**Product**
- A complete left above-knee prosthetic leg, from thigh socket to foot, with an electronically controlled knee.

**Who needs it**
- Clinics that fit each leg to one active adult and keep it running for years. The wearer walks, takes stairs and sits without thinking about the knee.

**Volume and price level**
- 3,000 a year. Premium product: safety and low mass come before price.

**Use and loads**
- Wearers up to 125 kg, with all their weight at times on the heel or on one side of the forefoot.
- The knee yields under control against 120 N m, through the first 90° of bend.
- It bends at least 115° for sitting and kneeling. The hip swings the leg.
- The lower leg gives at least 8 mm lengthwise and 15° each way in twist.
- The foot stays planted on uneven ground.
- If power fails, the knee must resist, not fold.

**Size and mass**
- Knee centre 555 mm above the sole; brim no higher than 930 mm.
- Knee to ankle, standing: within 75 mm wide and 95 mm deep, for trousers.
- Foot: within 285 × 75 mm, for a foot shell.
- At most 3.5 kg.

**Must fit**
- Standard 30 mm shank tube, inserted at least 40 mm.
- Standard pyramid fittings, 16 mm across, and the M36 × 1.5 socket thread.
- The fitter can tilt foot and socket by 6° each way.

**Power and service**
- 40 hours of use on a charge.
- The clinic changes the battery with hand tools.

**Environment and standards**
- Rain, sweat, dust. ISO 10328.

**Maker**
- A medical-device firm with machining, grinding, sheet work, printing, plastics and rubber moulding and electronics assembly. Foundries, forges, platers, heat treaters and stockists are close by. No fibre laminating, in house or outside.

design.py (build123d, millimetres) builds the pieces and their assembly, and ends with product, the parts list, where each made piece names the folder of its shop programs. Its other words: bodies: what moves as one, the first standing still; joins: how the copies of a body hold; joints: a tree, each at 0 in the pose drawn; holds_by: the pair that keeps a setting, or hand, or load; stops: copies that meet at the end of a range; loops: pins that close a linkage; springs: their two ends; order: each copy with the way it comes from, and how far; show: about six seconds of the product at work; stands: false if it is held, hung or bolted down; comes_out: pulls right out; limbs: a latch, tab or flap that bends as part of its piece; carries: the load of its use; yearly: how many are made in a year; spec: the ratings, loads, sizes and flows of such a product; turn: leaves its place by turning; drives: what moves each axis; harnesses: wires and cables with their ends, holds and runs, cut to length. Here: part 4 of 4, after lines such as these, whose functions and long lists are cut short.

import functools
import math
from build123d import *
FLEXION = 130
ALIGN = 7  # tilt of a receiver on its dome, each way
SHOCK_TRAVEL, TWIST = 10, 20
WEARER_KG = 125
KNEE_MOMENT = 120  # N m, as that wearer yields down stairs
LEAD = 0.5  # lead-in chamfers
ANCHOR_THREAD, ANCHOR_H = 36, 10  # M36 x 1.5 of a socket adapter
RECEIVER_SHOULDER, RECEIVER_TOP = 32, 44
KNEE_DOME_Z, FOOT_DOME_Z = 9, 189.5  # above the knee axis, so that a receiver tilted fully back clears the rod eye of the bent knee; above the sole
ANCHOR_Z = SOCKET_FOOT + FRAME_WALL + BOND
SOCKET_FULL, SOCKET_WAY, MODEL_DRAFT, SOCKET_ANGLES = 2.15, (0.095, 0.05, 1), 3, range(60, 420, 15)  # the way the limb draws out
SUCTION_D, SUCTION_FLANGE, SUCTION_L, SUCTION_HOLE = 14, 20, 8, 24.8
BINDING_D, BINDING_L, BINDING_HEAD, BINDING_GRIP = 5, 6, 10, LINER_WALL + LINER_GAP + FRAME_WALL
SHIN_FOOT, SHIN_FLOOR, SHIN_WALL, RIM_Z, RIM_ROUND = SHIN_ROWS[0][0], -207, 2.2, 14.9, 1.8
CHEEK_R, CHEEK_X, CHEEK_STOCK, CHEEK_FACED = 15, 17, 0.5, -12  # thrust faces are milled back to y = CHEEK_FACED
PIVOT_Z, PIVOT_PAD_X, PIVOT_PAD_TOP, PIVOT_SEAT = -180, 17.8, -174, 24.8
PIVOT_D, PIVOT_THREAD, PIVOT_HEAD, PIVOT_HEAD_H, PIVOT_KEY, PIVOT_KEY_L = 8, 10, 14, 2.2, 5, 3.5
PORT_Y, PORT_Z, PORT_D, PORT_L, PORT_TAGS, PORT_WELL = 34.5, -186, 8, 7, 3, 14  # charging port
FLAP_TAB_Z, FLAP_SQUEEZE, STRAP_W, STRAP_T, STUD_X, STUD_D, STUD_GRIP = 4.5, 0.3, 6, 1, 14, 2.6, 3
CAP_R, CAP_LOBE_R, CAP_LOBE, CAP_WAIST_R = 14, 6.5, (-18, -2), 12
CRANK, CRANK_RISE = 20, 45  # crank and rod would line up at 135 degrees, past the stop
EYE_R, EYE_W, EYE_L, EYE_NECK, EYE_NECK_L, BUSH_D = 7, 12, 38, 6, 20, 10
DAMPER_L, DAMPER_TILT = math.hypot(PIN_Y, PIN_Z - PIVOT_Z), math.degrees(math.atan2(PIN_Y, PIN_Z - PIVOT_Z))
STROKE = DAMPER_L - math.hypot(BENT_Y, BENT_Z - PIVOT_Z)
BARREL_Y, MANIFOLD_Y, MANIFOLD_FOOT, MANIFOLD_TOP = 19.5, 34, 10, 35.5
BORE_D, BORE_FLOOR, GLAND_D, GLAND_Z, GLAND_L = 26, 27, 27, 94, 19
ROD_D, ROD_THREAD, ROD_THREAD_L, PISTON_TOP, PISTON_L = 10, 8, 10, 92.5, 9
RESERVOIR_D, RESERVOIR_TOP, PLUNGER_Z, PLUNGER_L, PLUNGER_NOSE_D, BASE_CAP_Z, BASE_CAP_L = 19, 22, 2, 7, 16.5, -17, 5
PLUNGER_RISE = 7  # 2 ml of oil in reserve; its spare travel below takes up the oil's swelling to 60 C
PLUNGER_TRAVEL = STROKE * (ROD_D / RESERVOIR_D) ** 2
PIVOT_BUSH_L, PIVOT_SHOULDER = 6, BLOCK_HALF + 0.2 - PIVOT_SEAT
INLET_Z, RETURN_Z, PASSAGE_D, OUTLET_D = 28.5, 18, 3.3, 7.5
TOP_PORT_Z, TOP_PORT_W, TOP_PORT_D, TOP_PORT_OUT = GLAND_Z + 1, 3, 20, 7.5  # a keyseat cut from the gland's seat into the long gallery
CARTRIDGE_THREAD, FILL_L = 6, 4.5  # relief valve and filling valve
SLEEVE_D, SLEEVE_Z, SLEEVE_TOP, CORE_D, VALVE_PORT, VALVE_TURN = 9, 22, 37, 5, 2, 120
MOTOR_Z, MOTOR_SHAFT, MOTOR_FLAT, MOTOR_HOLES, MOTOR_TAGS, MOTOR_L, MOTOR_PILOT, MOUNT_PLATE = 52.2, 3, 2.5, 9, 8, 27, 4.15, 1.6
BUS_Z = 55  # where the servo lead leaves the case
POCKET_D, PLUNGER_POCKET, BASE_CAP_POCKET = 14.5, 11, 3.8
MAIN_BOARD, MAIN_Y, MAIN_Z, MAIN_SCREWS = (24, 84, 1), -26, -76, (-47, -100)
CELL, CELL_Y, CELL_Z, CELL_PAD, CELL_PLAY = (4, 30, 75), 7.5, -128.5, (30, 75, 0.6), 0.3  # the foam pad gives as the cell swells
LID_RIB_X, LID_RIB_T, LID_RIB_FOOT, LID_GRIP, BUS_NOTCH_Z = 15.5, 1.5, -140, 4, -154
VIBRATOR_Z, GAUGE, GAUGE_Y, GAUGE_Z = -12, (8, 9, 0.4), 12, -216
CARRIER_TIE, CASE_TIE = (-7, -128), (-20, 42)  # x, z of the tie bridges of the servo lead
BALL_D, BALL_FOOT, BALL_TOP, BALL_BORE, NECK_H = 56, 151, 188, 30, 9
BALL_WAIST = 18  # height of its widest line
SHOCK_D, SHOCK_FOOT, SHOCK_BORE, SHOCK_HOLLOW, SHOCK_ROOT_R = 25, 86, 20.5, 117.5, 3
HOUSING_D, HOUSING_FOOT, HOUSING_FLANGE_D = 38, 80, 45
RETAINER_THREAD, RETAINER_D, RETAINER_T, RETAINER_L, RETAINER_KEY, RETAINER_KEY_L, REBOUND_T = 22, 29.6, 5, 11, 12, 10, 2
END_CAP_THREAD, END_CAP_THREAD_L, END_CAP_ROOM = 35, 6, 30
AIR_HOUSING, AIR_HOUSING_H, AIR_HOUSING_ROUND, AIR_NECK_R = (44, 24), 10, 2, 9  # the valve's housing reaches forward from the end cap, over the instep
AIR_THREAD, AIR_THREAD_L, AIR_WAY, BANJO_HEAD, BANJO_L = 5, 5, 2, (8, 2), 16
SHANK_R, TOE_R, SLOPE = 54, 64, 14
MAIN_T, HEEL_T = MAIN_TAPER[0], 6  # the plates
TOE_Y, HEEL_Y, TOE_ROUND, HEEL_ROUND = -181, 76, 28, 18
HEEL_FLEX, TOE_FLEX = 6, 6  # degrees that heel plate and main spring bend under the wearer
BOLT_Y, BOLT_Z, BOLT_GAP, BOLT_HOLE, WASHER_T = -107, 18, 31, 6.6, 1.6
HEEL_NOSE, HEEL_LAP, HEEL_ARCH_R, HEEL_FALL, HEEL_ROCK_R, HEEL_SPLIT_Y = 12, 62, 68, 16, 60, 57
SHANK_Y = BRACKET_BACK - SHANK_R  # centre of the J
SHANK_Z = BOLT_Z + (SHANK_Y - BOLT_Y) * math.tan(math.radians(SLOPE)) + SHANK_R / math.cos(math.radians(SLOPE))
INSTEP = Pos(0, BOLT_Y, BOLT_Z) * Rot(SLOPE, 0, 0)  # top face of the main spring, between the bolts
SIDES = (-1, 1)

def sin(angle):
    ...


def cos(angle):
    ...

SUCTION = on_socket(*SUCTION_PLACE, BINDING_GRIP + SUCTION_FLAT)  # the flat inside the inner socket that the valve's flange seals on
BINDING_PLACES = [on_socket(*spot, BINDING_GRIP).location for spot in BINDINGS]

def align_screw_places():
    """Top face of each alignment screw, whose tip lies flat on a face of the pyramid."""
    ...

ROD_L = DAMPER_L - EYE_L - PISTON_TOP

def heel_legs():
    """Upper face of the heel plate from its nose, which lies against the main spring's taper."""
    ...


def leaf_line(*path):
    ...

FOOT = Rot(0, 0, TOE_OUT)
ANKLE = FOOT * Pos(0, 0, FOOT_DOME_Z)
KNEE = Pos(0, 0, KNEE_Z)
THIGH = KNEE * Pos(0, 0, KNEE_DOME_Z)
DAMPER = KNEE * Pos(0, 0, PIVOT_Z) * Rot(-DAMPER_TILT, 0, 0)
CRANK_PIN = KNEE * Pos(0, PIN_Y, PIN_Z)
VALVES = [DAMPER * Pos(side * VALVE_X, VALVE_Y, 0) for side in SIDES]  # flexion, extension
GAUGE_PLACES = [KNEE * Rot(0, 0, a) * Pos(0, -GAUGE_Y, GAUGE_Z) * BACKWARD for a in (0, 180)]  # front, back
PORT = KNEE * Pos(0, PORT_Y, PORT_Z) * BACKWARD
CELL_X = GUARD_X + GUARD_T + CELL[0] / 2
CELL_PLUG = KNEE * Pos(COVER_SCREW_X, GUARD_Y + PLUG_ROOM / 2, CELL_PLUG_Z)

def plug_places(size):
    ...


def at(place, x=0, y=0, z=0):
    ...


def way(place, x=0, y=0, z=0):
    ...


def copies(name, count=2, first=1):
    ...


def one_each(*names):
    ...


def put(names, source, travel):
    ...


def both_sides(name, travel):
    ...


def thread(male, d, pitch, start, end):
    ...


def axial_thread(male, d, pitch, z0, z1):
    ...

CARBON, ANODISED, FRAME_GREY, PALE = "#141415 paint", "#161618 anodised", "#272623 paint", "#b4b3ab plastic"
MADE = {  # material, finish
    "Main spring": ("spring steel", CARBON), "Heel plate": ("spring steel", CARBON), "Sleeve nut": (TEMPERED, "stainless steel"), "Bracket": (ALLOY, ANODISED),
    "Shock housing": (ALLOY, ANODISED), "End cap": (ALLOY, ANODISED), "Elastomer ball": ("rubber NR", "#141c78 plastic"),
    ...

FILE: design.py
THREADS = {  # where two made pieces screw together
    "Anchor": [axial_thread(False, ANCHOR_THREAD, 1.5, ANCHOR_Z, ANCHOR_Z + ANCHOR_H)],
    "Upper receiver": [axial_thread(True, ANCHOR_THREAD, 1.5, RECEIVER_TOP, RECEIVER_SHOULDER + 2.5)],
    "Shin frame": [thread(False, PIVOT_THREAD, 1, (side * PIVOT_SEAT, 0, PIVOT_Z), (side * PIVOT_PAD_X, 0, PIVOT_Z)) for side in SIDES],
    "Pivot pin": [axial_thread(True, PIVOT_THREAD, 1, PIVOT_SHOULDER, -1.5)],
    "Piston": [axial_thread(False, ROD_THREAD, 1.25, 0, -PISTON_L - 3)],
    "Piston rod": [axial_thread(True, ROD_THREAD, 1.25, -ROD_THREAD_L, -2), axial_thread(True, ROD_THREAD, 1.25, ROD_L + ROD_THREAD_L, ROD_L + 2)],
    "Rod eye": [axial_thread(False, ROD_THREAD, 1.25, -EYE_L, ROD_THREAD_L + 2 - EYE_L)],
    "Shock shaft": [axial_thread(False, RETAINER_THREAD, 1.5, SHOCK_FOOT - FOOT_DOME_Z, SHOCK_FOOT - FOOT_DOME_Z + RETAINER_L + 3)],
    "Retainer": [axial_thread(True, RETAINER_THREAD, 1.5, RETAINER_L, 2.5)],
    "Shock housing": [axial_thread(False, END_CAP_THREAD, 1, HOUSING_FOOT, HOUSING_FOOT + END_CAP_THREAD_L)],
    "End cap": [axial_thread(True, END_CAP_THREAD, 1, END_CAP_THREAD_L, 1.5)]}
NEEDLE_BEARING, GEARMOTOR = "drawn cup needle bearing HK1210, 12 x 16 x 10", "micro metal gear motor N20, 3 V, 100 rpm"
CHARGING_SOCKET, FILLER = "sealed DC barrel socket, short, panel 3.5 x 1.35, M8, 12 V 1 A", "air valve M5 with dust cap"
BUSH = {"material": "mild steel strip with sintered bronze and PTFE lining", "finish": "tin-plated steel"}
BOUGHT = {
    **{name: {"bought": size, "finish": "stainless steel"} for name, size in {
        "Bracket screw": "ISO7380 M6x20",
        "Alignment screw": "ISO4026 M8x14", "Pinch screw": "ISO4762 M5x16", "Angle board screw": "ISO7045 M2x5", "Main board screw": "ISO7045 M2x8",
        "Cover screw": "ISO4762 M2.5x10", "Pin screw": "ISO4026 M4x5", "Check ball": "BALL 4", "Check plug": "ISO4026 M6x4", "Gallery plug": "ISO4026 M6x4",
        "Passage plug": "ISO4026 M4x3", "Air plug": "ISO4026 M4x3", "Motor screw": "ISO7045 M1.6x3", "Mount screw": "ISO4762 M2.5x10", "Servo board screw": "TAPPING 2.2x6.5",
        "Case screw": "TAPPING 2.2x6.5", "Coupler screw": "ISO4026 M2x2"}.items()},
    **{name: {"bought": f"ORING {size}", "material": "rubber NBR"} for name, size in {
        "Air seal": "26x2", "Piston seal": "22x2", "Gland seal": "23x2", "Plunger seal": "16x1.5", "Core seal": "3.2x1"}.items()},
    "Forefoot bolt": {"bought": "ISO7380 M6x14", "material": "alloy steel, class 10.9", "finish": "zinc steel"},
    "Shank bolt": {"bought": "ISO4762 M8x20", "material": "alloy steel, class 10.9", "finish": "zinc steel"},
    "Shank washer": {"bought": "ISO7089 M8", "material": "hardened steel, 300 HV", "finish": "zinc steel"},
    "Forefoot washer": {"bought": "large washer ISO7093 M6, 18 x 1.6, stainless steel", "material": "stainless steel", "finish": "stainless steel", "grams": 2.8},
    "Stop pin": {"bought": "hardened dowel pin 6 m6 x 30, steel, ISO 8734", "material": "hardened steel, 60 HRC", "finish": "ground steel", "grams": 6.66},
    "Guide bush": {"bought": "wrapped composite bush 25 x 28 x 15", "grams": 14, **BUSH},
    "Pivot bush": {"bought": "wrapped composite bush 8 x 10 x 6", "grams": 1.3, **BUSH},
    "Eye bush": {"bought": "wrapped composite bush 8 x 10 x 12", "grams": 2.6, **BUSH},
    "Wiper": {"bought": "rod wiper 25 x 31 x 4/6", "material": "rubber NBR", "finish": "black rubber", "grams": 2},
    "Rod wiper": {"bought": "rod wiper 10 x 14 x 3/4.5", "material": "rubber NBR", "finish": "black rubber", "grams": 0.6},
    "Rod seal": {"bought": "hydraulic U-cup rod seal 10 x 16 x 4, 400 bar", "material": "TPU", "finish": "#2456a8 plastic", "grams": 0.5},
    "Rod bush": {"bought": "sintered bronze bush 10 x 16 x 8", "material": "sintered bronze", "finish": "bronze", "grams": 6.5},
    "Relief valve": {"bought": "screw-in pressure relief cartridge M6, opens at 190 bar, with its seal", "material": "stainless steel", "finish": "stainless steel", "grams": 7,
                     "threads": [axial_thread(True, CARTRIDGE_THREAD, 1, RESERVOIR_TOP - BORE_FLOOR, 0)]},
    "Filling valve": {"bought": "self-closing oil filling valve M6, with its seal and cap", "material": "stainless steel", "finish": "stainless steel", "grams": 2,
                      "threads": [axial_thread(True, CARTRIDGE_THREAD, 1, -FILL_L, 0)]},
    "Air valve": {"bought": FILLER, "material": "aluminium", "finish": ANODISED, "grams": 0.7, "threads": [axial_thread(True, AIR_THREAD, 0.8, -AIR_THREAD_L, 0)]},
    "Air valve cap": {"bought": FILLER, "material": "aluminium", "finish": "#4a4946 paint", "grams": 0.5},
    "Banjo screw": {"bought": "hollow banjo screw M5 x 16, with its sealing ring", "material": "stainless steel", "finish": "stainless steel", "grams": 2.7,
                    "threads": [axial_thread(True, AIR_THREAD, 0.8, -BANJO_L, 2 - AIR_HOUSING_H)]},
    "Bearing cup": {"bought": NEEDLE_BEARING, "material": "case-hardened sheet steel", "finish": "bright steel", "grams": 2.5},
    "Bearing needles": {"bought": NEEDLE_BEARING, "material": "bearing steel 100Cr6", "finish": "bright steel", "grams": 2.1},
    "Angle magnet": {"bought": "MAGNET 6x2.5", "finish": "nickel"},  # magnetised across its diameter
    "Valve magnet": {"bought": "neodymium ring magnet 6 x 3 x 2, diametric", "material": "neodymium", "finish": "nickel", "grams": 0.3},
    "Carrier insert": {"bought": "INSERT M2x3"},
    "Strain gauge": {"bought": "foil strain gauge, full bridge 1 kohm, 8 x 9, encapsulated, with leads", "material": "polyimide", "finish": "#b5772a plastic", "grams": 0.1},
    "Vibrator": {"bought": "coin vibrator 10 x 3, 3 V 70 mA, self-adhesive", "material": "steel", "finish": "nickel", "grams": 1},
    "Cell": {"bought": "lithium pouch cell 403075, 3.7 V, 1 Ah, 4 x 30 x 75, with protection board, thermistor and pull tab", "material": "cell in aluminium foil", "finish": "aluminium", "grams": 19},
    "Charging socket": {"bought": CHARGING_SOCKET, "material": "PA6-GF30", "finish": "black plastic", "grams": 1, "threads": [axial_thread(True, PORT_D, 0.75, -PORT_L, 0)]},
    "Charging socket nut": {"bought": "panel nut M8 x 0.75, 10 x 2", "material": "brass", "finish": "nickel", "grams": 0.6, "threads": [axial_thread(False, PORT_D, 0.75, 0, 2)]},
    "Gland circlip": {"bought": "bore circlip DIN 472 27 x 1.2, groove 28.4 x 1.3", "material": "spring steel", "finish": "blackened steel", "grams": 1.7, "flexible": True},
    "Base circlip": {"bought": "bore circlip DIN 472 19 x 1, groove 20 x 1.1", "material": "spring steel", "finish": "blackened steel", "grams": 0.6, "flexible": True},
    "Gearmotor": {"bought": GEARMOTOR, "material": "steel", "finish": "zinc steel", "grams": 8.5,
                  "threads": [thread(False, 1.6, 0.35, (side * MOTOR_HOLES / 2, 0, 0), (side * MOTOR_HOLES / 2, 0, -1.5)) for side in SIDES]},
    "Gearmotor shaft": {"bought": GEARMOTOR, "material": "steel", "finish": "steel", "grams": 1.5},
    "Suction valve": {"bought": "one-way expulsion valve for suction sockets, neck M14 x 1", "material": "ABS", "finish": "#deddd5 plastic", "grams": 5,
                      "threads": [axial_thread(True, SUCTION_D, 1, SUCTION_L, 0)]},
    "Suction valve nut": {"bought": "panel nut M14 x 1, 17 x 4", "material": "ABS", "finish": "#deddd5 plastic", "grams": 0.5, "threads": [axial_thread(False, SUCTION_D, 1, 0, 4)]},
    "Binding post": {"bought": "binding post M4, barrel 5 x 6, head 10", "material": "stainless steel", "finish": "stainless steel", "grams": 1, "threads": [axial_thread(False, 4, 0.7, -BINDING_L, -LEAD)]},
    "Binding screw": {"bought": "low truss-head screw M4 x 6, head 10", "material": "stainless steel", "finish": "stainless steel", "grams": 1, "threads": [axial_thread(True, 4, 0.7, -BINDING_L, 0)]}}

X, Y, Z, BELOW = [1, 0, 0], [0, 1, 0], [0, 0, 1], [0, 0, -1]
ROD_WAY, TAIL_WAY, CALF_WAY = way(DAMPER, z=1), way(DAMPER, z=-1), way(DAMPER, y=1)
VALVE_NAMES = ("flexion valve", "extension valve")
HEEL_ROOT = leaf_line(*heel_legs(), 0).position_at(HEEL_LAP + 10, PositionMode.LENGTH)  # the heel bends behind its lap
ANKLE_ROOT = Vector(0, SHANK_Y, SHANK_Z) + Vector(0, cos(45), -sin(45)) * (SHANK_R + MAIN_T / 2)  # the J bends under the bracket
ALIGN_PLACES = [(body, dome * place) for body, dome in (("shin", ANKLE), ("socket", THIGH)) for place in align_screw_places()]
FLAP_ROOT = STUD_X - STRAP_W / 2 - 1  # the strap folds beside its stud
BACK_OFF = 3.25 * 360  # the fitter slackens the four screws of a receiver so far before it is tilted


def alignment(name, on, moves, dome, first, pyramid):
    """It moves only while its four screws are slack. Tightened, they hold tilt and lean and square the turn to 0; rotation is set at the tube clamp."""
    return {"name": name, "type": "ball", "on": on, "moves": moves, "at": at(dome), "axis": Z, "range": dict.fromkeys(("tilt", "lean", "turn"), [-ALIGN, ALIGN]),
            "after": {f"alignment screw {k}": BACK_OFF for k in range(first, first + 4)}, "holds_by": [f"Alignment screw-{first}", pyramid]}


def align_steps(first):
    return [put(f"Alignment screw-{k}", way(ALIGN_PLACES[k - 1][1], z=1), 25) for k in range(first, first + 4)]


def stride(knee, shock, twist, flexion_valve, extension_valve, seconds, heel=0, toe=0):
    """One moment of the gait; the plunger gives way to the rod's volume."""
    shorter = DAMPER_L - math.hypot(CRANK * cos(CRANK_RISE - knee), CRANK * sin(CRANK_RISE - knee) - PIVOT_Z)
    return {"move": {"knee": knee, "shock.slide": -shock, "shock.turn": twist, "flexion valve": flexion_valve, "extension valve": extension_valve,
                     "compensator": -shorter * PLUNGER_TRAVEL / STROKE, "heel": heel, "forefoot": toe}, "seconds": seconds}


FOOT_ORDER = [
    put("Main spring-1", Z, 10), put("Heel plate-1", way(FOOT * INSTEP, z=-1), 30), put(copies("Forefoot washer"), way(FOOT * INSTEP, z=1), 20),
    put(copies("Forefoot bolt"), way(FOOT * INSTEP, z=1), 30), put(copies("Sleeve nut"), way(FOOT * INSTEP, z=-1), 10), put("Instep bumper-1", way(FOOT * INSTEP, z=1), 15)]
SHOCK_ORDER = [
    put("Shock housing-1", Z, 10), put("Guide bush-1", Z, 70), put("Guide bush-2", Z, 25), put("Wiper-1", Z, 10),
    {"group": "cell", "steps": [put("Elastomer ball-1", Z, 10), put("Lower ring-1", BELOW, 15), put("Upper ring-1", Z, 15)]}, put("@cell", Z, 20),
    put("Shock shaft-1", Z, 120), put("Stop pin-1", way(FOOT, x=1), 40), put("Rebound washer-1", BELOW, 15),
    {"group": "air piston", "steps": [put("Retainer-1", Z, 10), put("Air seal-1", BELOW, 10)]}, put("@air piston", BELOW, 25), put("End cap-1", BELOW, 15),
    put("Bracket-1", BELOW, 80), put(copies("Bracket screw"), way(FOOT, y=-1), 30),
    {"group": "air valve", "steps": [put("Valve housing-1", Z, 10), put("Air plug-1", way(FOOT, y=1), 10), put(one_each("Air valve", "Air valve cap"), way(FOOT, x=1), 12)]},
    put("@air valve", BELOW, 15), put("Banjo screw-1", BELOW, 25)]
SERVO_ORDER = [
    put("Motor mount-1", Z, 10), *[put([f"Gearmotor-{k}", f"Gearmotor shaft-{k}"], ROD_WAY, 40) for k in (1, 2)], put(copies("Motor screw", 4), TAIL_WAY, 20),
    put(copies("Valve magnet"), TAIL_WAY, 15), put(copies("Coupler"), TAIL_WAY, 15)]
ROD_ORDER = [
    put("Piston-1", Z, 10), put("Piston seal-1", ROD_WAY, 12), put("Piston rod-1", ROD_WAY, 15),
    {"group": "gland", "steps": [put("Gland-1", Z, 10), put("Gland seal-1", TAIL_WAY, 10), put("Rod seal-1", TAIL_WAY, 20), put("Rod bush-1", TAIL_WAY, 15),
                                 put("Rod wiper-1", ROD_WAY, 10)]}, put("@gland", ROD_WAY, 95)]
DAMPER_ORDER = [
    put("Cylinder block-1", Z, 10), *both_sides("Pivot bush", 12), *both_sides("Check ball", 15), *both_sides("Check spring", 15), *both_sides("Check plug", 10),
    put(copies("Valve sleeve"), ROD_WAY, 100), put("Relief valve-1", ROD_WAY, 100), put("Filling valve-1", CALF_WAY, 10),
    *[put(copy, way(place, z=1), 40) for name, size in (("Gallery plug", 6), ("Passage plug", 4)) for copy, place in zip(copies(name, 3), plug_places(size))],
    {"group": "plunger", "steps": [put("Plunger-1", Z, 10), put("Plunger seal-1", TAIL_WAY, 10)]}, put("@plunger", TAIL_WAY, 45),
    put("Plunger spring-1", TAIL_WAY, 35), put("Base cap-1", TAIL_WAY, 15), put("Base circlip-1", TAIL_WAY, 10),
    put("Extension spring-1", ROD_WAY, 95), {"group": "rod", "steps": ROD_ORDER}, put("@rod", ROD_WAY, 40), put("Gland circlip-1", ROD_WAY, 80),
    {"group": "eye", "steps": [put("Rod eye-1", Z, 10), put("Eye bush-1", X, 15)]}, put("@eye", ROD_WAY, 15),
    *[step for k in (1, 2) for step in ({"group": f"core {k}", "steps": [put(f"Valve core-{k}", Z, 10), put(f"Core seal-{k}", TAIL_WAY, 15)]}, put(f"@core {k}", ROD_WAY, 100))],
    {"group": "servo", "steps": SERVO_ORDER}, put("@servo", ROD_WAY, 85), put("Mount screw-1", CALF_WAY, 20), put(copies("Coupler screw", 4), CALF_WAY, 12),
    # Here the damper is evacuated and charged through its filling valve, until a depth gauge in the vent finds the plunger at its place
    put("Servo board-1", CALF_WAY, 15),
    put(copies("Servo board screw"), CALF_WAY, 12), put("Servo case-1", CALF_WAY, 25), put("Case screw-1", CALF_WAY, 15)]
KNEE_ORDER = [
    put("Shin frame-1", Z, 10), put(copies("Strain gauge"), BELOW, 60), put("Collar-1", BELOW, 60), put("Pinch screw-1", (-1, 0, 0), 40),
    {"group": "carrier", "steps": [put("Carrier-1", Z, 10), put(copies("Carrier insert"), Y, 10)]}, put("@carrier", Y, 70),
    put("Vibrator-1", Y, 60), put("Extension pad-1", Z, 15), put("Main board-1", Y, 70), put("Cell pad-1", Y, 40), put("Stop plate-1", Y, 50),
    put("Electronics lid-1", Y, 75), put(copies("Main board screw"), Y, 70), put("Flexion stop-1", Y, 50),
    {"group": "damper", "steps": DAMPER_ORDER}, put("@damper", Y, 60), *both_sides("Pivot pin", 20),
    {"group": "head", "steps": [put("Knee head-1", Z, 10), put("Head cover-1", Z, 30)]}, put("@head", Z, 35), put(copies("Thrust washer"), Y, 35),
    put("Knee shaft-1", X, 65),  # pressed in through the empty bearing seats, with the head backed by a tube in the far one
    *[put([f"Bearing cup-{k}", f"Bearing needles-{k}"], (side, 0, 0), 20) for k, side in zip((1, 2), SIDES)], put("Damper pin-1", X, 50), put("Pin screw-1", Y, 15),
    put("Magnet cup-1", X, 15), put("Angle magnet-1", X, 10),
    {"group": "sensor", "steps": [put("Angle board-1", X, 10)]}, put("@sensor", X, 10), put(copies("Angle board screw"), X, 12),
    put("Outer pivot cap-1", X, 10), put("Inner pivot cap-1", (-1, 0, 0), 10), put("Cell-1", Y, 50), put("Cell cover-1", Y, 30),
    {"group": "cover", "steps": [put("Rear cover-1", Z, 10), put("Charging socket-1", Y, 20), put("Charging socket nut-1", (0, -1, 0), 15)]},
    put("@cover", Y, 35), put(copies("Cover screw", 4), Y, 35), put("Port flap-1", Y, 12)]
SOCKET_ORDER = [
    put("Socket frame-1", Z, 10), put("Anchor-1", SOCKET_WAY, 300), put("Upper receiver-1", BELOW, 30), put("Inner socket-1", SOCKET_WAY, 320),
    put("Valve gasket-1", -SUCTION.z_dir, 10), put("Suction valve-1", -SUCTION.z_dir, 20), put("Suction valve nut-1", SUCTION.z_dir, 15),
    *[put(f"{part}-{k}", way(place, z=out), 12) for part, first, out in (("Post gasket", 1, -1), ("Binding post", 1, -1), ("Post gasket", 3, 1), ("Binding screw", 1, 1))
      for k, place in enumerate(BINDING_PLACES, first)]]


def wires(size, amps, nets):
    """Wires from end a to end b, pin for pin; nets holds net:colour for each."""
    return [[net, f"a.{pin}", f"b.{pin}", f"{size} {colour}", 0.01 if net in ("SDA", "SCL", "RUN", "NTC") else amps]
            for pin, (net, colour) in enumerate((word.split(":") for word in nets.split()), 1)]


def on_main(ref):
    return {"board": "Main board-1", "ref": ref}


def tape(copy, place, along, *point):
    return {"by": "tape", "on": copy, "at": at(place, *point), "along": way(place, *along)}


def led(place, *points):
    return [at(place, *point) for point in points]


# Rails: +5V, 0.4 A, from the charging socket to the charger on the main board; VBAT, 3.7 V, fused at 1.1 A, from the cell;
# +3V3, 0.6 A, from a regulator on the main board; +2V6, 0.6 A, from one on the servo board, which RUN switches off while the wearer sits.
# Valve motors, 0.06 A running and 0.3 A stalled: one H-bridge each on the servo board, by the motor leads.
# The servo board runs from a supercapacitor behind a diode: if VBAT opens or is shorted, or RUN is lost, it turns the flexion valve to stance resistance.
# Valve angles: Hall sensors on the servo board. Servo board: VBAT and I2C by the servo lead. Knee angle: I2C by the sensor lead.
# Load: two strain bridges in the neck over the tube clamp, each to its own channel on the main board by the gauge lead.
# Vibrator, 0.07 A: a transistor on the main board. Inertial sensor, radio and beeper sit on the main board. Wiring
CELL_NETS = "CELL:red NTC:yellow GND:black"
HARNESSES = [
    {"name": "Vibrator lead", "after": "Main board-1",
     "ends": {"a": on_main("J5"), "b": {"on": "Vibrator-1", "by": "lead", "at": at(KNEE, 0, MAIN_Y + 1.5, VIBRATOR_Z - 5), "out": BELOW, "row": X, "pitch": 1}},
     "runs": [["a", 18, "b"]], "wires": wires("AWG32 PTFE", 0.07, "+3V3:red SHAKE_N:blue")},
    {"name": "Gauge lead", "after": "Main board-1",
     "ends": {"a": on_main("J6"), **{end: {"on": copy, "by": "lead", "at": at(place, 0, 3, GAUGE[2]), "out": way(place, 0, 1, 0.4), "row": X, "pitch": 1}
                                     for end, copy, place in zip(("front", "back"), copies("Strain gauge"), GAUGE_PLACES)}},
     "holds": {"wall": tape("Shin frame-1", KNEE, BELOW, -3, -26.3, -163), "fork": tape("Shin frame-1", KNEE, Y, -3, -19, SHIN_FLOOR + 1)},
     "runs": [{"via": ["a", 79, *led(KNEE, (-16, -22, -93), (-14, -24, -104), (-13, -24, -135), (-4, -26, -152)), "wall", 45, *led(KNEE, (-3, -25.5, -180), (-3, -23, -200)), "fork"],
               "dressed": True},
              {"via": ["fork", 15, *led(KNEE, (-1, -11.5, -205)), "front"], "dressed": True}, {"via": ["fork", 34, *led(KNEE, (-2, -8, -205), (0, 6, -206)), "back"], "dressed": True}],
     "wires": [[net, f"a.{pin}", f"{end}.{k}", f"AWG32 PTFE {colour}", 0.004] for end, first in (("front", 1), ("back", 5))
               for k, (net, pin, colour) in enumerate((("+3V3", 3, "red"), ("GND", 4, "black"), (f"{end.upper()}_P", first, "green"), (f"{end.upper()}_N", first + 1, "white")), 1)]},
    {"name": "Supply lead", "after": "Main board-1",  # runs under the cell's ledge to a plug behind the cell
     "ends": {"a": on_main("J4"), "b": {"on": "Shin frame-1", "by": "PicoBlade 3", "mates": "Cell lead.a", "at": at(CELL_PLUG), "out": BELOW, "row": Y}},
     "holds": {end: tape("Shin frame-1", KNEE, Y, 20.4, y, -169.6) for end, y in (("front", -5), ("back", 12))},
     "runs": [{"via": ["a", 59, *led(KNEE, (10, -24, -131), (16, -19.5, -150), (19.8, -13, -168)), "front", 17, "back", 40,
                       *led(KNEE, (19.8, 20, -168.8), (19.5, 26, -167.5), (19.5, 26.5, -156)), "b"], "dressed": True}],
     "wires": wires("AWG28 PTFE", 0.7, CELL_NETS)},
    {"name": "Cell lead", "after": "Cell-1",
     "ends": {"a": {"on": "Shin frame-1", "by": "PicoBlade 3", "mates": "Supply lead.b", "at": at(CELL_PLUG), "out": Z, "row": Y},
              "b": {"on": "Cell-1", "by": "lead", "at": at(KNEE, CELL_X, CELL_Y + CELL[1] / 2, -104), "out": [0, 0.6, -0.8], "row": X, "pitch": 0.9}},
     "runs": [["a", 33, "b"]], "wires": wires("AWG28 PTFE", 0.7, CELL_NETS)},
    {"name": "Charging lead", "after": "Main board-1",  # its loop behind the damper lets the cover be lifted off
     "ends": {"a": on_main("J3"), "b": {"on": "Charging socket-1", "by": "solder", "at": at(PORT, z=-PORT_L - 2.5), "out": way(PORT, z=-1), "row": X, "pitch": PORT_TAGS}},
     "holds": {"front": tape("Shin frame-1", KNEE, BELOW, 2, -27, -160), "side": tape("Shin frame-1", KNEE, Y, PIVOT_PAD_X - 0.9, 0, -195)},
     "runs": [{"via": ["a", 41, "front", 56, *led(KNEE, (3, -25.5, -175), (9, -22.5, -184), (15, -15, -193)), "side", 73,
                       *led(KNEE, (15, 15, -195), (0, 18, -196), (-13, 19, -194), (-13, 19, -182), (-3, 18, -183)), "b"], "dressed": True}],
     "wires": wires("AWG28 PTFE", 0.4, "+5V:red GND:black")},

    {"name": "Servo lead", "after": "Main board-1",  # hangs in a U beside the damper, which swings through 6 degrees
     "ends": {"a": on_main("J2"), "b": {"board": "Servo board-1", "ref": "J1", "after": "@damper"}},
     "holds": {"carrier": {"tie": "Carrier-1", "at": at(KNEE, CARRIER_TIE[0], MAIN_Y + 2.4, CARRIER_TIE[1]), "along": BELOW},
               "case": {"tie": "Servo case-1", "at": at(DAMPER, CASE_TIE[0], BARREL_Y + 3.2, CASE_TIE[1]), "along": ROD_WAY, "after": "@damper"}},
     "runs": [["a", 9, "carrier", 95, *led(KNEE, (-11, -23, -145), (-18.6, -16, BUS_NOTCH_Z - 2), (-20.5, 2, -163), (-20, 19, -157)),
               "case", 22, *led(DAMPER, (-19, 29, BUS_Z - 1)), "b"]],
     "wires": wires("AWG30 silicone", 0.6, "VBAT:red GND:black RUN:white SDA:blue SCL:yellow")},
    {"name": "Sensor lead", "after": "Main board-1",
     "ends": {"a": on_main("J1"), "b": {"board": "Angle board-1", "ref": "J1", "out": [-1, 0, 0], "after": "Angle board-1"}},
     "holds": {"wall": tape("Shin frame-1", KNEE, Z, 18, -29.5, -28)},
     "runs": [{"via": ["a", 17, *led(KNEE, (19, -25, -38.5)), "wall", 40, *led(KNEE, (14.5, -26, -17), (14, -20, -5), (CHEEK_X + 2, *CAP_LOBE)), "b"], "dressed": True}],
     "wires": wires("AWG30 PTFE", 0.01, "+3V3:red GND:black SDA:blue SCL:yellow")},
    *[{"name": f"{name.capitalize()} lead", "after": "Servo board screw-1",
       "ends": {"a": {"board": "Servo board-1", "ref": f"J{k + 1}", "keyed": "each lead reaches its own socket only"},
                "b": {"on": f"Gearmotor-{k}", "by": "solder", "at": at(valve, 0, 0.9, MOTOR_Z + MOTOR_L - 1), "out": CALF_WAY, "row": X, "pitch": MOTOR_TAGS}},
       "runs": [["a", 13, "b"]], "wires": wires("AWG30 PTFE", 0.3, f"M{name[0].upper()}1:red M{name[0].upper()}2:black")}
      for k, (name, valve) in enumerate(zip(VALVE_NAMES, VALVES), 1)]]
product = {
    "name": "Above-knee prosthesis with microprocessor knee",
    "yearly": 3000,  # knee, adapters and foot are series modules; only the two socket shells are formed for one wearer
    "pieces": {**{name: {"folder": name.lower().replace(" ", "_"), "material": material, "finish": finish, **({"threads": THREADS[name]} if name in THREADS else {})}
                  for name, (material, finish) in MADE.items()}, **BOUGHT},
    "bodies": {
        "foot": ["Main spring-1"],
        "shock shaft": one_each("Shock shaft", "Upper ring", "Stop pin", "Rebound washer", "Retainer", "Air seal"),
        "shin": [*one_each("Shin frame", "Lower receiver", "Tube", "Pinch screw", "Collar", "Extension pad", "Flexion stop", "Outer pivot cap", "Inner pivot cap", "Angle board", "Carrier",
                           "Main board", "Vibrator", "Cell pad", "Cell", "Cell cover", "Electronics lid", "Stop plate", "Rear cover", "Charging socket", "Charging socket nut", "Port flap"), *copies("Cover screw", 4),
                 *[copy for name in ("Bearing cup", "Strain gauge", "Pivot pin", "Angle board screw", "Main board screw", "Carrier insert") for copy in copies(name)]],
        "head": [*one_each("Knee head", "Head cover", "Knee shaft", "Magnet cup", "Angle magnet", "Damper pin", "Pin screw"), *copies("Bearing needles"), *copies("Thrust washer")],
        "socket": [*one_each("Socket frame", "Inner socket", "Valve gasket", "Suction valve", "Suction valve nut", "Anchor", "Upper receiver"),
                   *copies("Post gasket", 4), *copies("Binding post"), *copies("Binding screw")],
        "cylinder": [*one_each("Cylinder block", "Extension spring", "Gland", "Gland seal", "Rod seal", "Rod bush", "Rod wiper", "Gland circlip", "Plunger spring", "Base cap",
                               "Base circlip", "Relief valve", "Filling valve", "Motor mount", "Mount screw", "Servo board", "Servo case", "Case screw"),
                     *copies("Gallery plug", 3), *copies("Passage plug", 3), *copies("Motor screw", 4),
                     *[copy for name in ("Pivot bush", "Check ball", "Check spring", "Check plug", "Valve sleeve", "Gearmotor", "Servo board screw") for copy in copies(name)]],
        "piston": one_each("Piston", "Piston seal", "Piston rod", "Rod eye", "Eye bush"),
        "plunger": one_each("Plunger", "Plunger seal"),
        **{name: [f"{part}-{k}" for part in ("Valve core", "Core seal", "Coupler", "Valve magnet", "Gearmotor shaft")] + copies("Coupler screw", first=2 * k - 1)
           for k, name in enumerate(VALVE_NAMES, 1)},
        **{f"alignment screw {k}": [f"Alignment screw-{k}"] for k in range(1, 9)}},
    "joins": [
        ["Bracket-1", "Shock housing-1", "clamp"], ["Shin frame-1", "Tube-1", "clamp"], ["Lower ring-1", "Elastomer ball-1", "press"],
        ["Elastomer ball-1", "Shock housing-1", "press"],  # the upper ring squeezes the other neck onto the flats of the shaft alike, so the ball is the torsion spring too
        # Anaerobic adhesive locks and seals these threads and faces; all other screws in metal take a weak grade
        *[[f"{a}-1", f"{b}-1", "glue"] for a, b in (("Piston rod", "Piston"), ("Piston rod", "Rod eye"), ("Retainer", "Shock shaft"), ("Banjo screw", "End cap"),
                                                    ("Valve housing", "End cap"), ("Air valve", "Valve housing"), ("Air plug", "Valve housing"))],
        *[[copy, "Cylinder block-1", "glue"] for copy in (*copies("Check plug"), *copies("Gallery plug", 3), *copies("Passage plug", 3))],
        # The carrier's knurled inserts are pressed in hot, and bushes come oversize
        *[[f"{a}-1", f"{b}-1", "press"] for a, b in (("Wiper", "Shock housing"), ("Stop pin", "Shock shaft"), ("Knee shaft", "Knee head"), ("Eye bush", "Rod eye"),
                                                     ("Rod bush", "Gland"), ("Rod wiper", "Gland"))],
        ["Port flap-1", "Rear cover-1", "snap"],
        ["Anchor-1", "Socket frame-1", "glue"], ["Upper receiver-1", "Anchor-1", "glue"],  # epoxy beds the anchor, and locks the thread at the rotation found in fitting
        *[[copy, f"{b}-1", "press"] for a, b in (("Guide bush", "Shock housing"), ("Bearing cup", "Shin frame"), ("Pivot bush", "Cylinder block"), ("Carrier insert", "Carrier"))
          for copy in copies(a)],
        *[[f"{a}-1", f"{b}-1", "glue"] for a, b in (
            ("Lower receiver", "Tube"), ("Collar", "Shin frame"), ("Extension pad", "Shin frame"), ("Stop plate", "Shin frame"), ("Flexion stop", "Stop plate"),
            ("Outer pivot cap", "Shin frame"), ("Inner pivot cap", "Shin frame"), ("Carrier", "Shin frame"), ("Vibrator", "Carrier"), ("Cell pad", "Shin frame"),
            ("Instep bumper", "Main spring"), ("Head cover", "Knee head"), ("Magnet cup", "Knee shaft"), ("Angle magnet", "Magnet cup"))],
        *[[copy, f"{b}-1", "glue"] for a, b in (("Strain gauge", "Shin frame"), ("Valve sleeve", "Cylinder block")) for copy in copies(a)],
        # Each magnet is bonded with its poles across its sensor at half travel, where the signal is steepest
        *[[f"Valve magnet-{k}", f"Coupler-{k}", "glue"] for k in (1, 2)]],
    "joints": [
        {"name": "shock", "type": "turn-slide", "on": "foot", "moves": "shock shaft", "at": [0, 0, BALL_FOOT + BALL_WAIST], "axis": Z,
         "range": {"slide": [-SHOCK_TRAVEL, 0], "turn": [-TWIST, TWIST]}},
        alignment("lower alignment", "shock shaft", "shin", ANKLE, 1, "Shock shaft-1"),
        {"name": "knee", "type": "hinge", "on": "shin", "moves": "head", "at": at(KNEE), "axis": [-1, 0, 0], "range": [0, FLEXION], "holds_by": "load"},  # the wearer moves it
        alignment("upper alignment", "head", "socket", THIGH, 5, "Knee head-1"),
        {"name": "damper swing", "type": "hinge", "on": "shin", "moves": "cylinder", "at": at(DAMPER), "axis": X},
        {"name": "damper stroke", "type": "slide", "on": "cylinder", "moves": "piston", "at": at(DAMPER, z=PISTON_TOP), "axis": ROD_WAY},
        {"name": "compensator", "type": "slide", "on": "cylinder", "moves": "plunger", "at": at(DAMPER, z=PLUNGER_Z), "axis": ROD_WAY,
         "range": [BASE_CAP_Z + BASE_CAP_L - PLUNGER_Z, PLUNGER_RISE], "holds_by": "load"},
        *[{"name": name, "type": "hinge", "on": "cylinder", "moves": name, "at": at(valve, z=INLET_Z), "axis": ROD_WAY, "range": [0, VALVE_TURN]} for name, valve in zip(VALVE_NAMES, VALVES)],
        *[{"name": f"alignment screw {k}", "type": "screw", "on": body, "moves": f"alignment screw {k}", "at": at(place), "axis": way(place, z=1), "pitch": 1.25,
           "range": [0, 11 * 360], "comes_out": True} for k, (body, place) in enumerate(ALIGN_PLACES, 1)]],
    "limbs": [{"name": "forefoot", "of": "Main spring-1", "box": [[-40, TOE_Y - 1, -1], [40, ANKLE_ROOT.Y, SHANK_Z]], "at": at(FOOT, *ANKLE_ROOT), "axis": way(FOOT, x=-1),
               "range": [0, TOE_FLEX], "with": ["Heel plate-1", "Instep bumper-1", *copies("Forefoot bolt"), *copies("Forefoot washer"), *copies("Sleeve nut")]},
              {"name": "heel", "of": "Heel plate-1", "box": [[-40, HEEL_ROOT.Y, -1], [40, HEEL_Y + 1, 28]], "at": at(FOOT, *HEEL_ROOT), "axis": way(FOOT, x=1), "range": [0, HEEL_FLEX]},
              {"name": "flap", "of": "Port flap-1", "box": [[-PORT_WELL, -PORT_WELL, -1], [FLAP_ROOT, PORT_WELL, PORT_WELL]], "at": at(PORT, FLAP_ROOT, 0, FLAP_TAB_Z + STRAP_T),
               "axis": way(PORT, y=1), "range": [0, 100]}],
    "loops": [{"between": ["piston", "head"], "at": at(CRANK_PIN), "axis": X}],
    "stops": [{"joint": "knee", "at": 0, "between": one_each("Knee head", "Extension pad")},
              {"joint": "knee", "at": FLEXION, "between": one_each("Knee head", "Flexion stop")},
              {"joint": "shock.slide", "at": 0, "between": one_each("Rebound washer", "Shock housing")},
              {"joint": "shock.slide", "at": -SHOCK_TRAVEL, "between": one_each("Stop pin", "Shock housing")},
              *[{"joint": "shock.turn", "at": side * TWIST, "between": one_each("Stop pin", "Shock housing")} for side in SIDES],
              {"joint": "compensator", "at": PLUNGER_RISE, "between": one_each("Plunger", "Cylinder block")},
              {"joint": "compensator", "at": BASE_CAP_Z + BASE_CAP_L - PLUNGER_Z, "between": one_each("Plunger", "Base cap")}],
    "springs": [{"copy": "Elastomer ball-1", "from": ["foot", [0, 0, BALL_FOOT]], "to": ["shock shaft", [0, 0, BALL_TOP]]},
                {"copy": "Extension spring-1", "from": ["cylinder", at(DAMPER, z=BORE_FLOOR)], "to": ["piston", at(DAMPER, z=PISTON_TOP - PISTON_L)]},
                {"copy": "Plunger spring-1", "from": ["cylinder", at(DAMPER, z=BASE_CAP_Z + BASE_CAP_L - BASE_CAP_POCKET)], "to": ["plunger", at(DAMPER, z=PLUNGER_Z + PLUNGER_POCKET)]}],
    # The knee is braked, not driven: the only motors turn the two valves
    "drives": [{"joint": name, "by": [f"Gearmotor-{k}", f"Gearmotor shaft-{k}"], "rated": 0.03, "peak": 0.1, "speed": 600} for k, name in enumerate(VALVE_NAMES, 1)],
    "harnesses": HARNESSES,
    "order": [{"group": "foot", "steps": FOOT_ORDER}, {"put": ["@foot"]}, {"group": "shock", "steps": SHOCK_ORDER}, put("@shock", Z, 100),
              put(copies("Shank washer", 3), way(FOOT, y=1), 10), put(copies("Shank bolt", 3), way(FOOT, y=1), 30),
              {"group": "pylon", "steps": [put("Lower receiver-1", Z, 10), put("Tube-1", Z, 25)]}, put("@pylon", Z, 25), *align_steps(1),
              {"group": "knee", "steps": KNEE_ORDER}, put("@knee", Z, 60), {"group": "socket", "steps": SOCKET_ORDER}, put("@socket", Z, 25), *align_steps(5)],
    "show": [stride(15, SHOCK_TRAVEL, -10, 92, 30, 0.8, heel=HEEL_FLEX),  # heel strike: the knee yields against the metering slots
             stride(2, 6, 12, 0, 15, 0.7, toe=TOE_FLEX),  # push-off: the flexion valve opens
             stride(58, 0, 0, 22, 0, 0.7),  # swing
             stride(0, 0, 0, 85, 60, 0.7),  # the extension valve cushions the stop
             stride(95, 5, 0, 98, 0, 1.7),  # sitting down
             stride(0, 0, 0, 0, 0, 1.4)],
    "carries": [{"on": ["Inner socket-1"], "newtons": 10 * WEARER_KG}],  # as pressure on the walls and cup, where the frame backs them
    "stands": False,  # it is worn
    "spec": {"grams": 3500, "size": [None, None, 930], "volts": 3.7, "watts": 0.08, "run_hours": 40,
             "loads": [{"joint": "knee", "newton_metres": KNEE_MOMENT}, {"in": "End cap-1", "bar": 40},
                       *[{"on": copy, "newtons": 10 * WEARER_KG, "way": Z, "at": at(FOOT, BOLT_GAP / 2 * side, y)}
                         for copy, side, y in (("Main spring-1", 1, TOE_Y + 20), ("Heel plate-1", 0, HEEL_Y - 11))]],
             "flows": [{"of": "oil", "bar": bar, "in": at(DAMPER, *chamber), "out": at(DAMPER, 0, 5.5, RETURN_Z), "open": {name: 0}, "shut": {name: VALVE_TURN}, "bore": 1}
                       for name, bar, chamber in zip(VALVE_NAMES, (175, 30), ((0, 0, BORE_FLOOR + 20), (0, -9, TOP_PORT_Z + 1.5)))]},
}
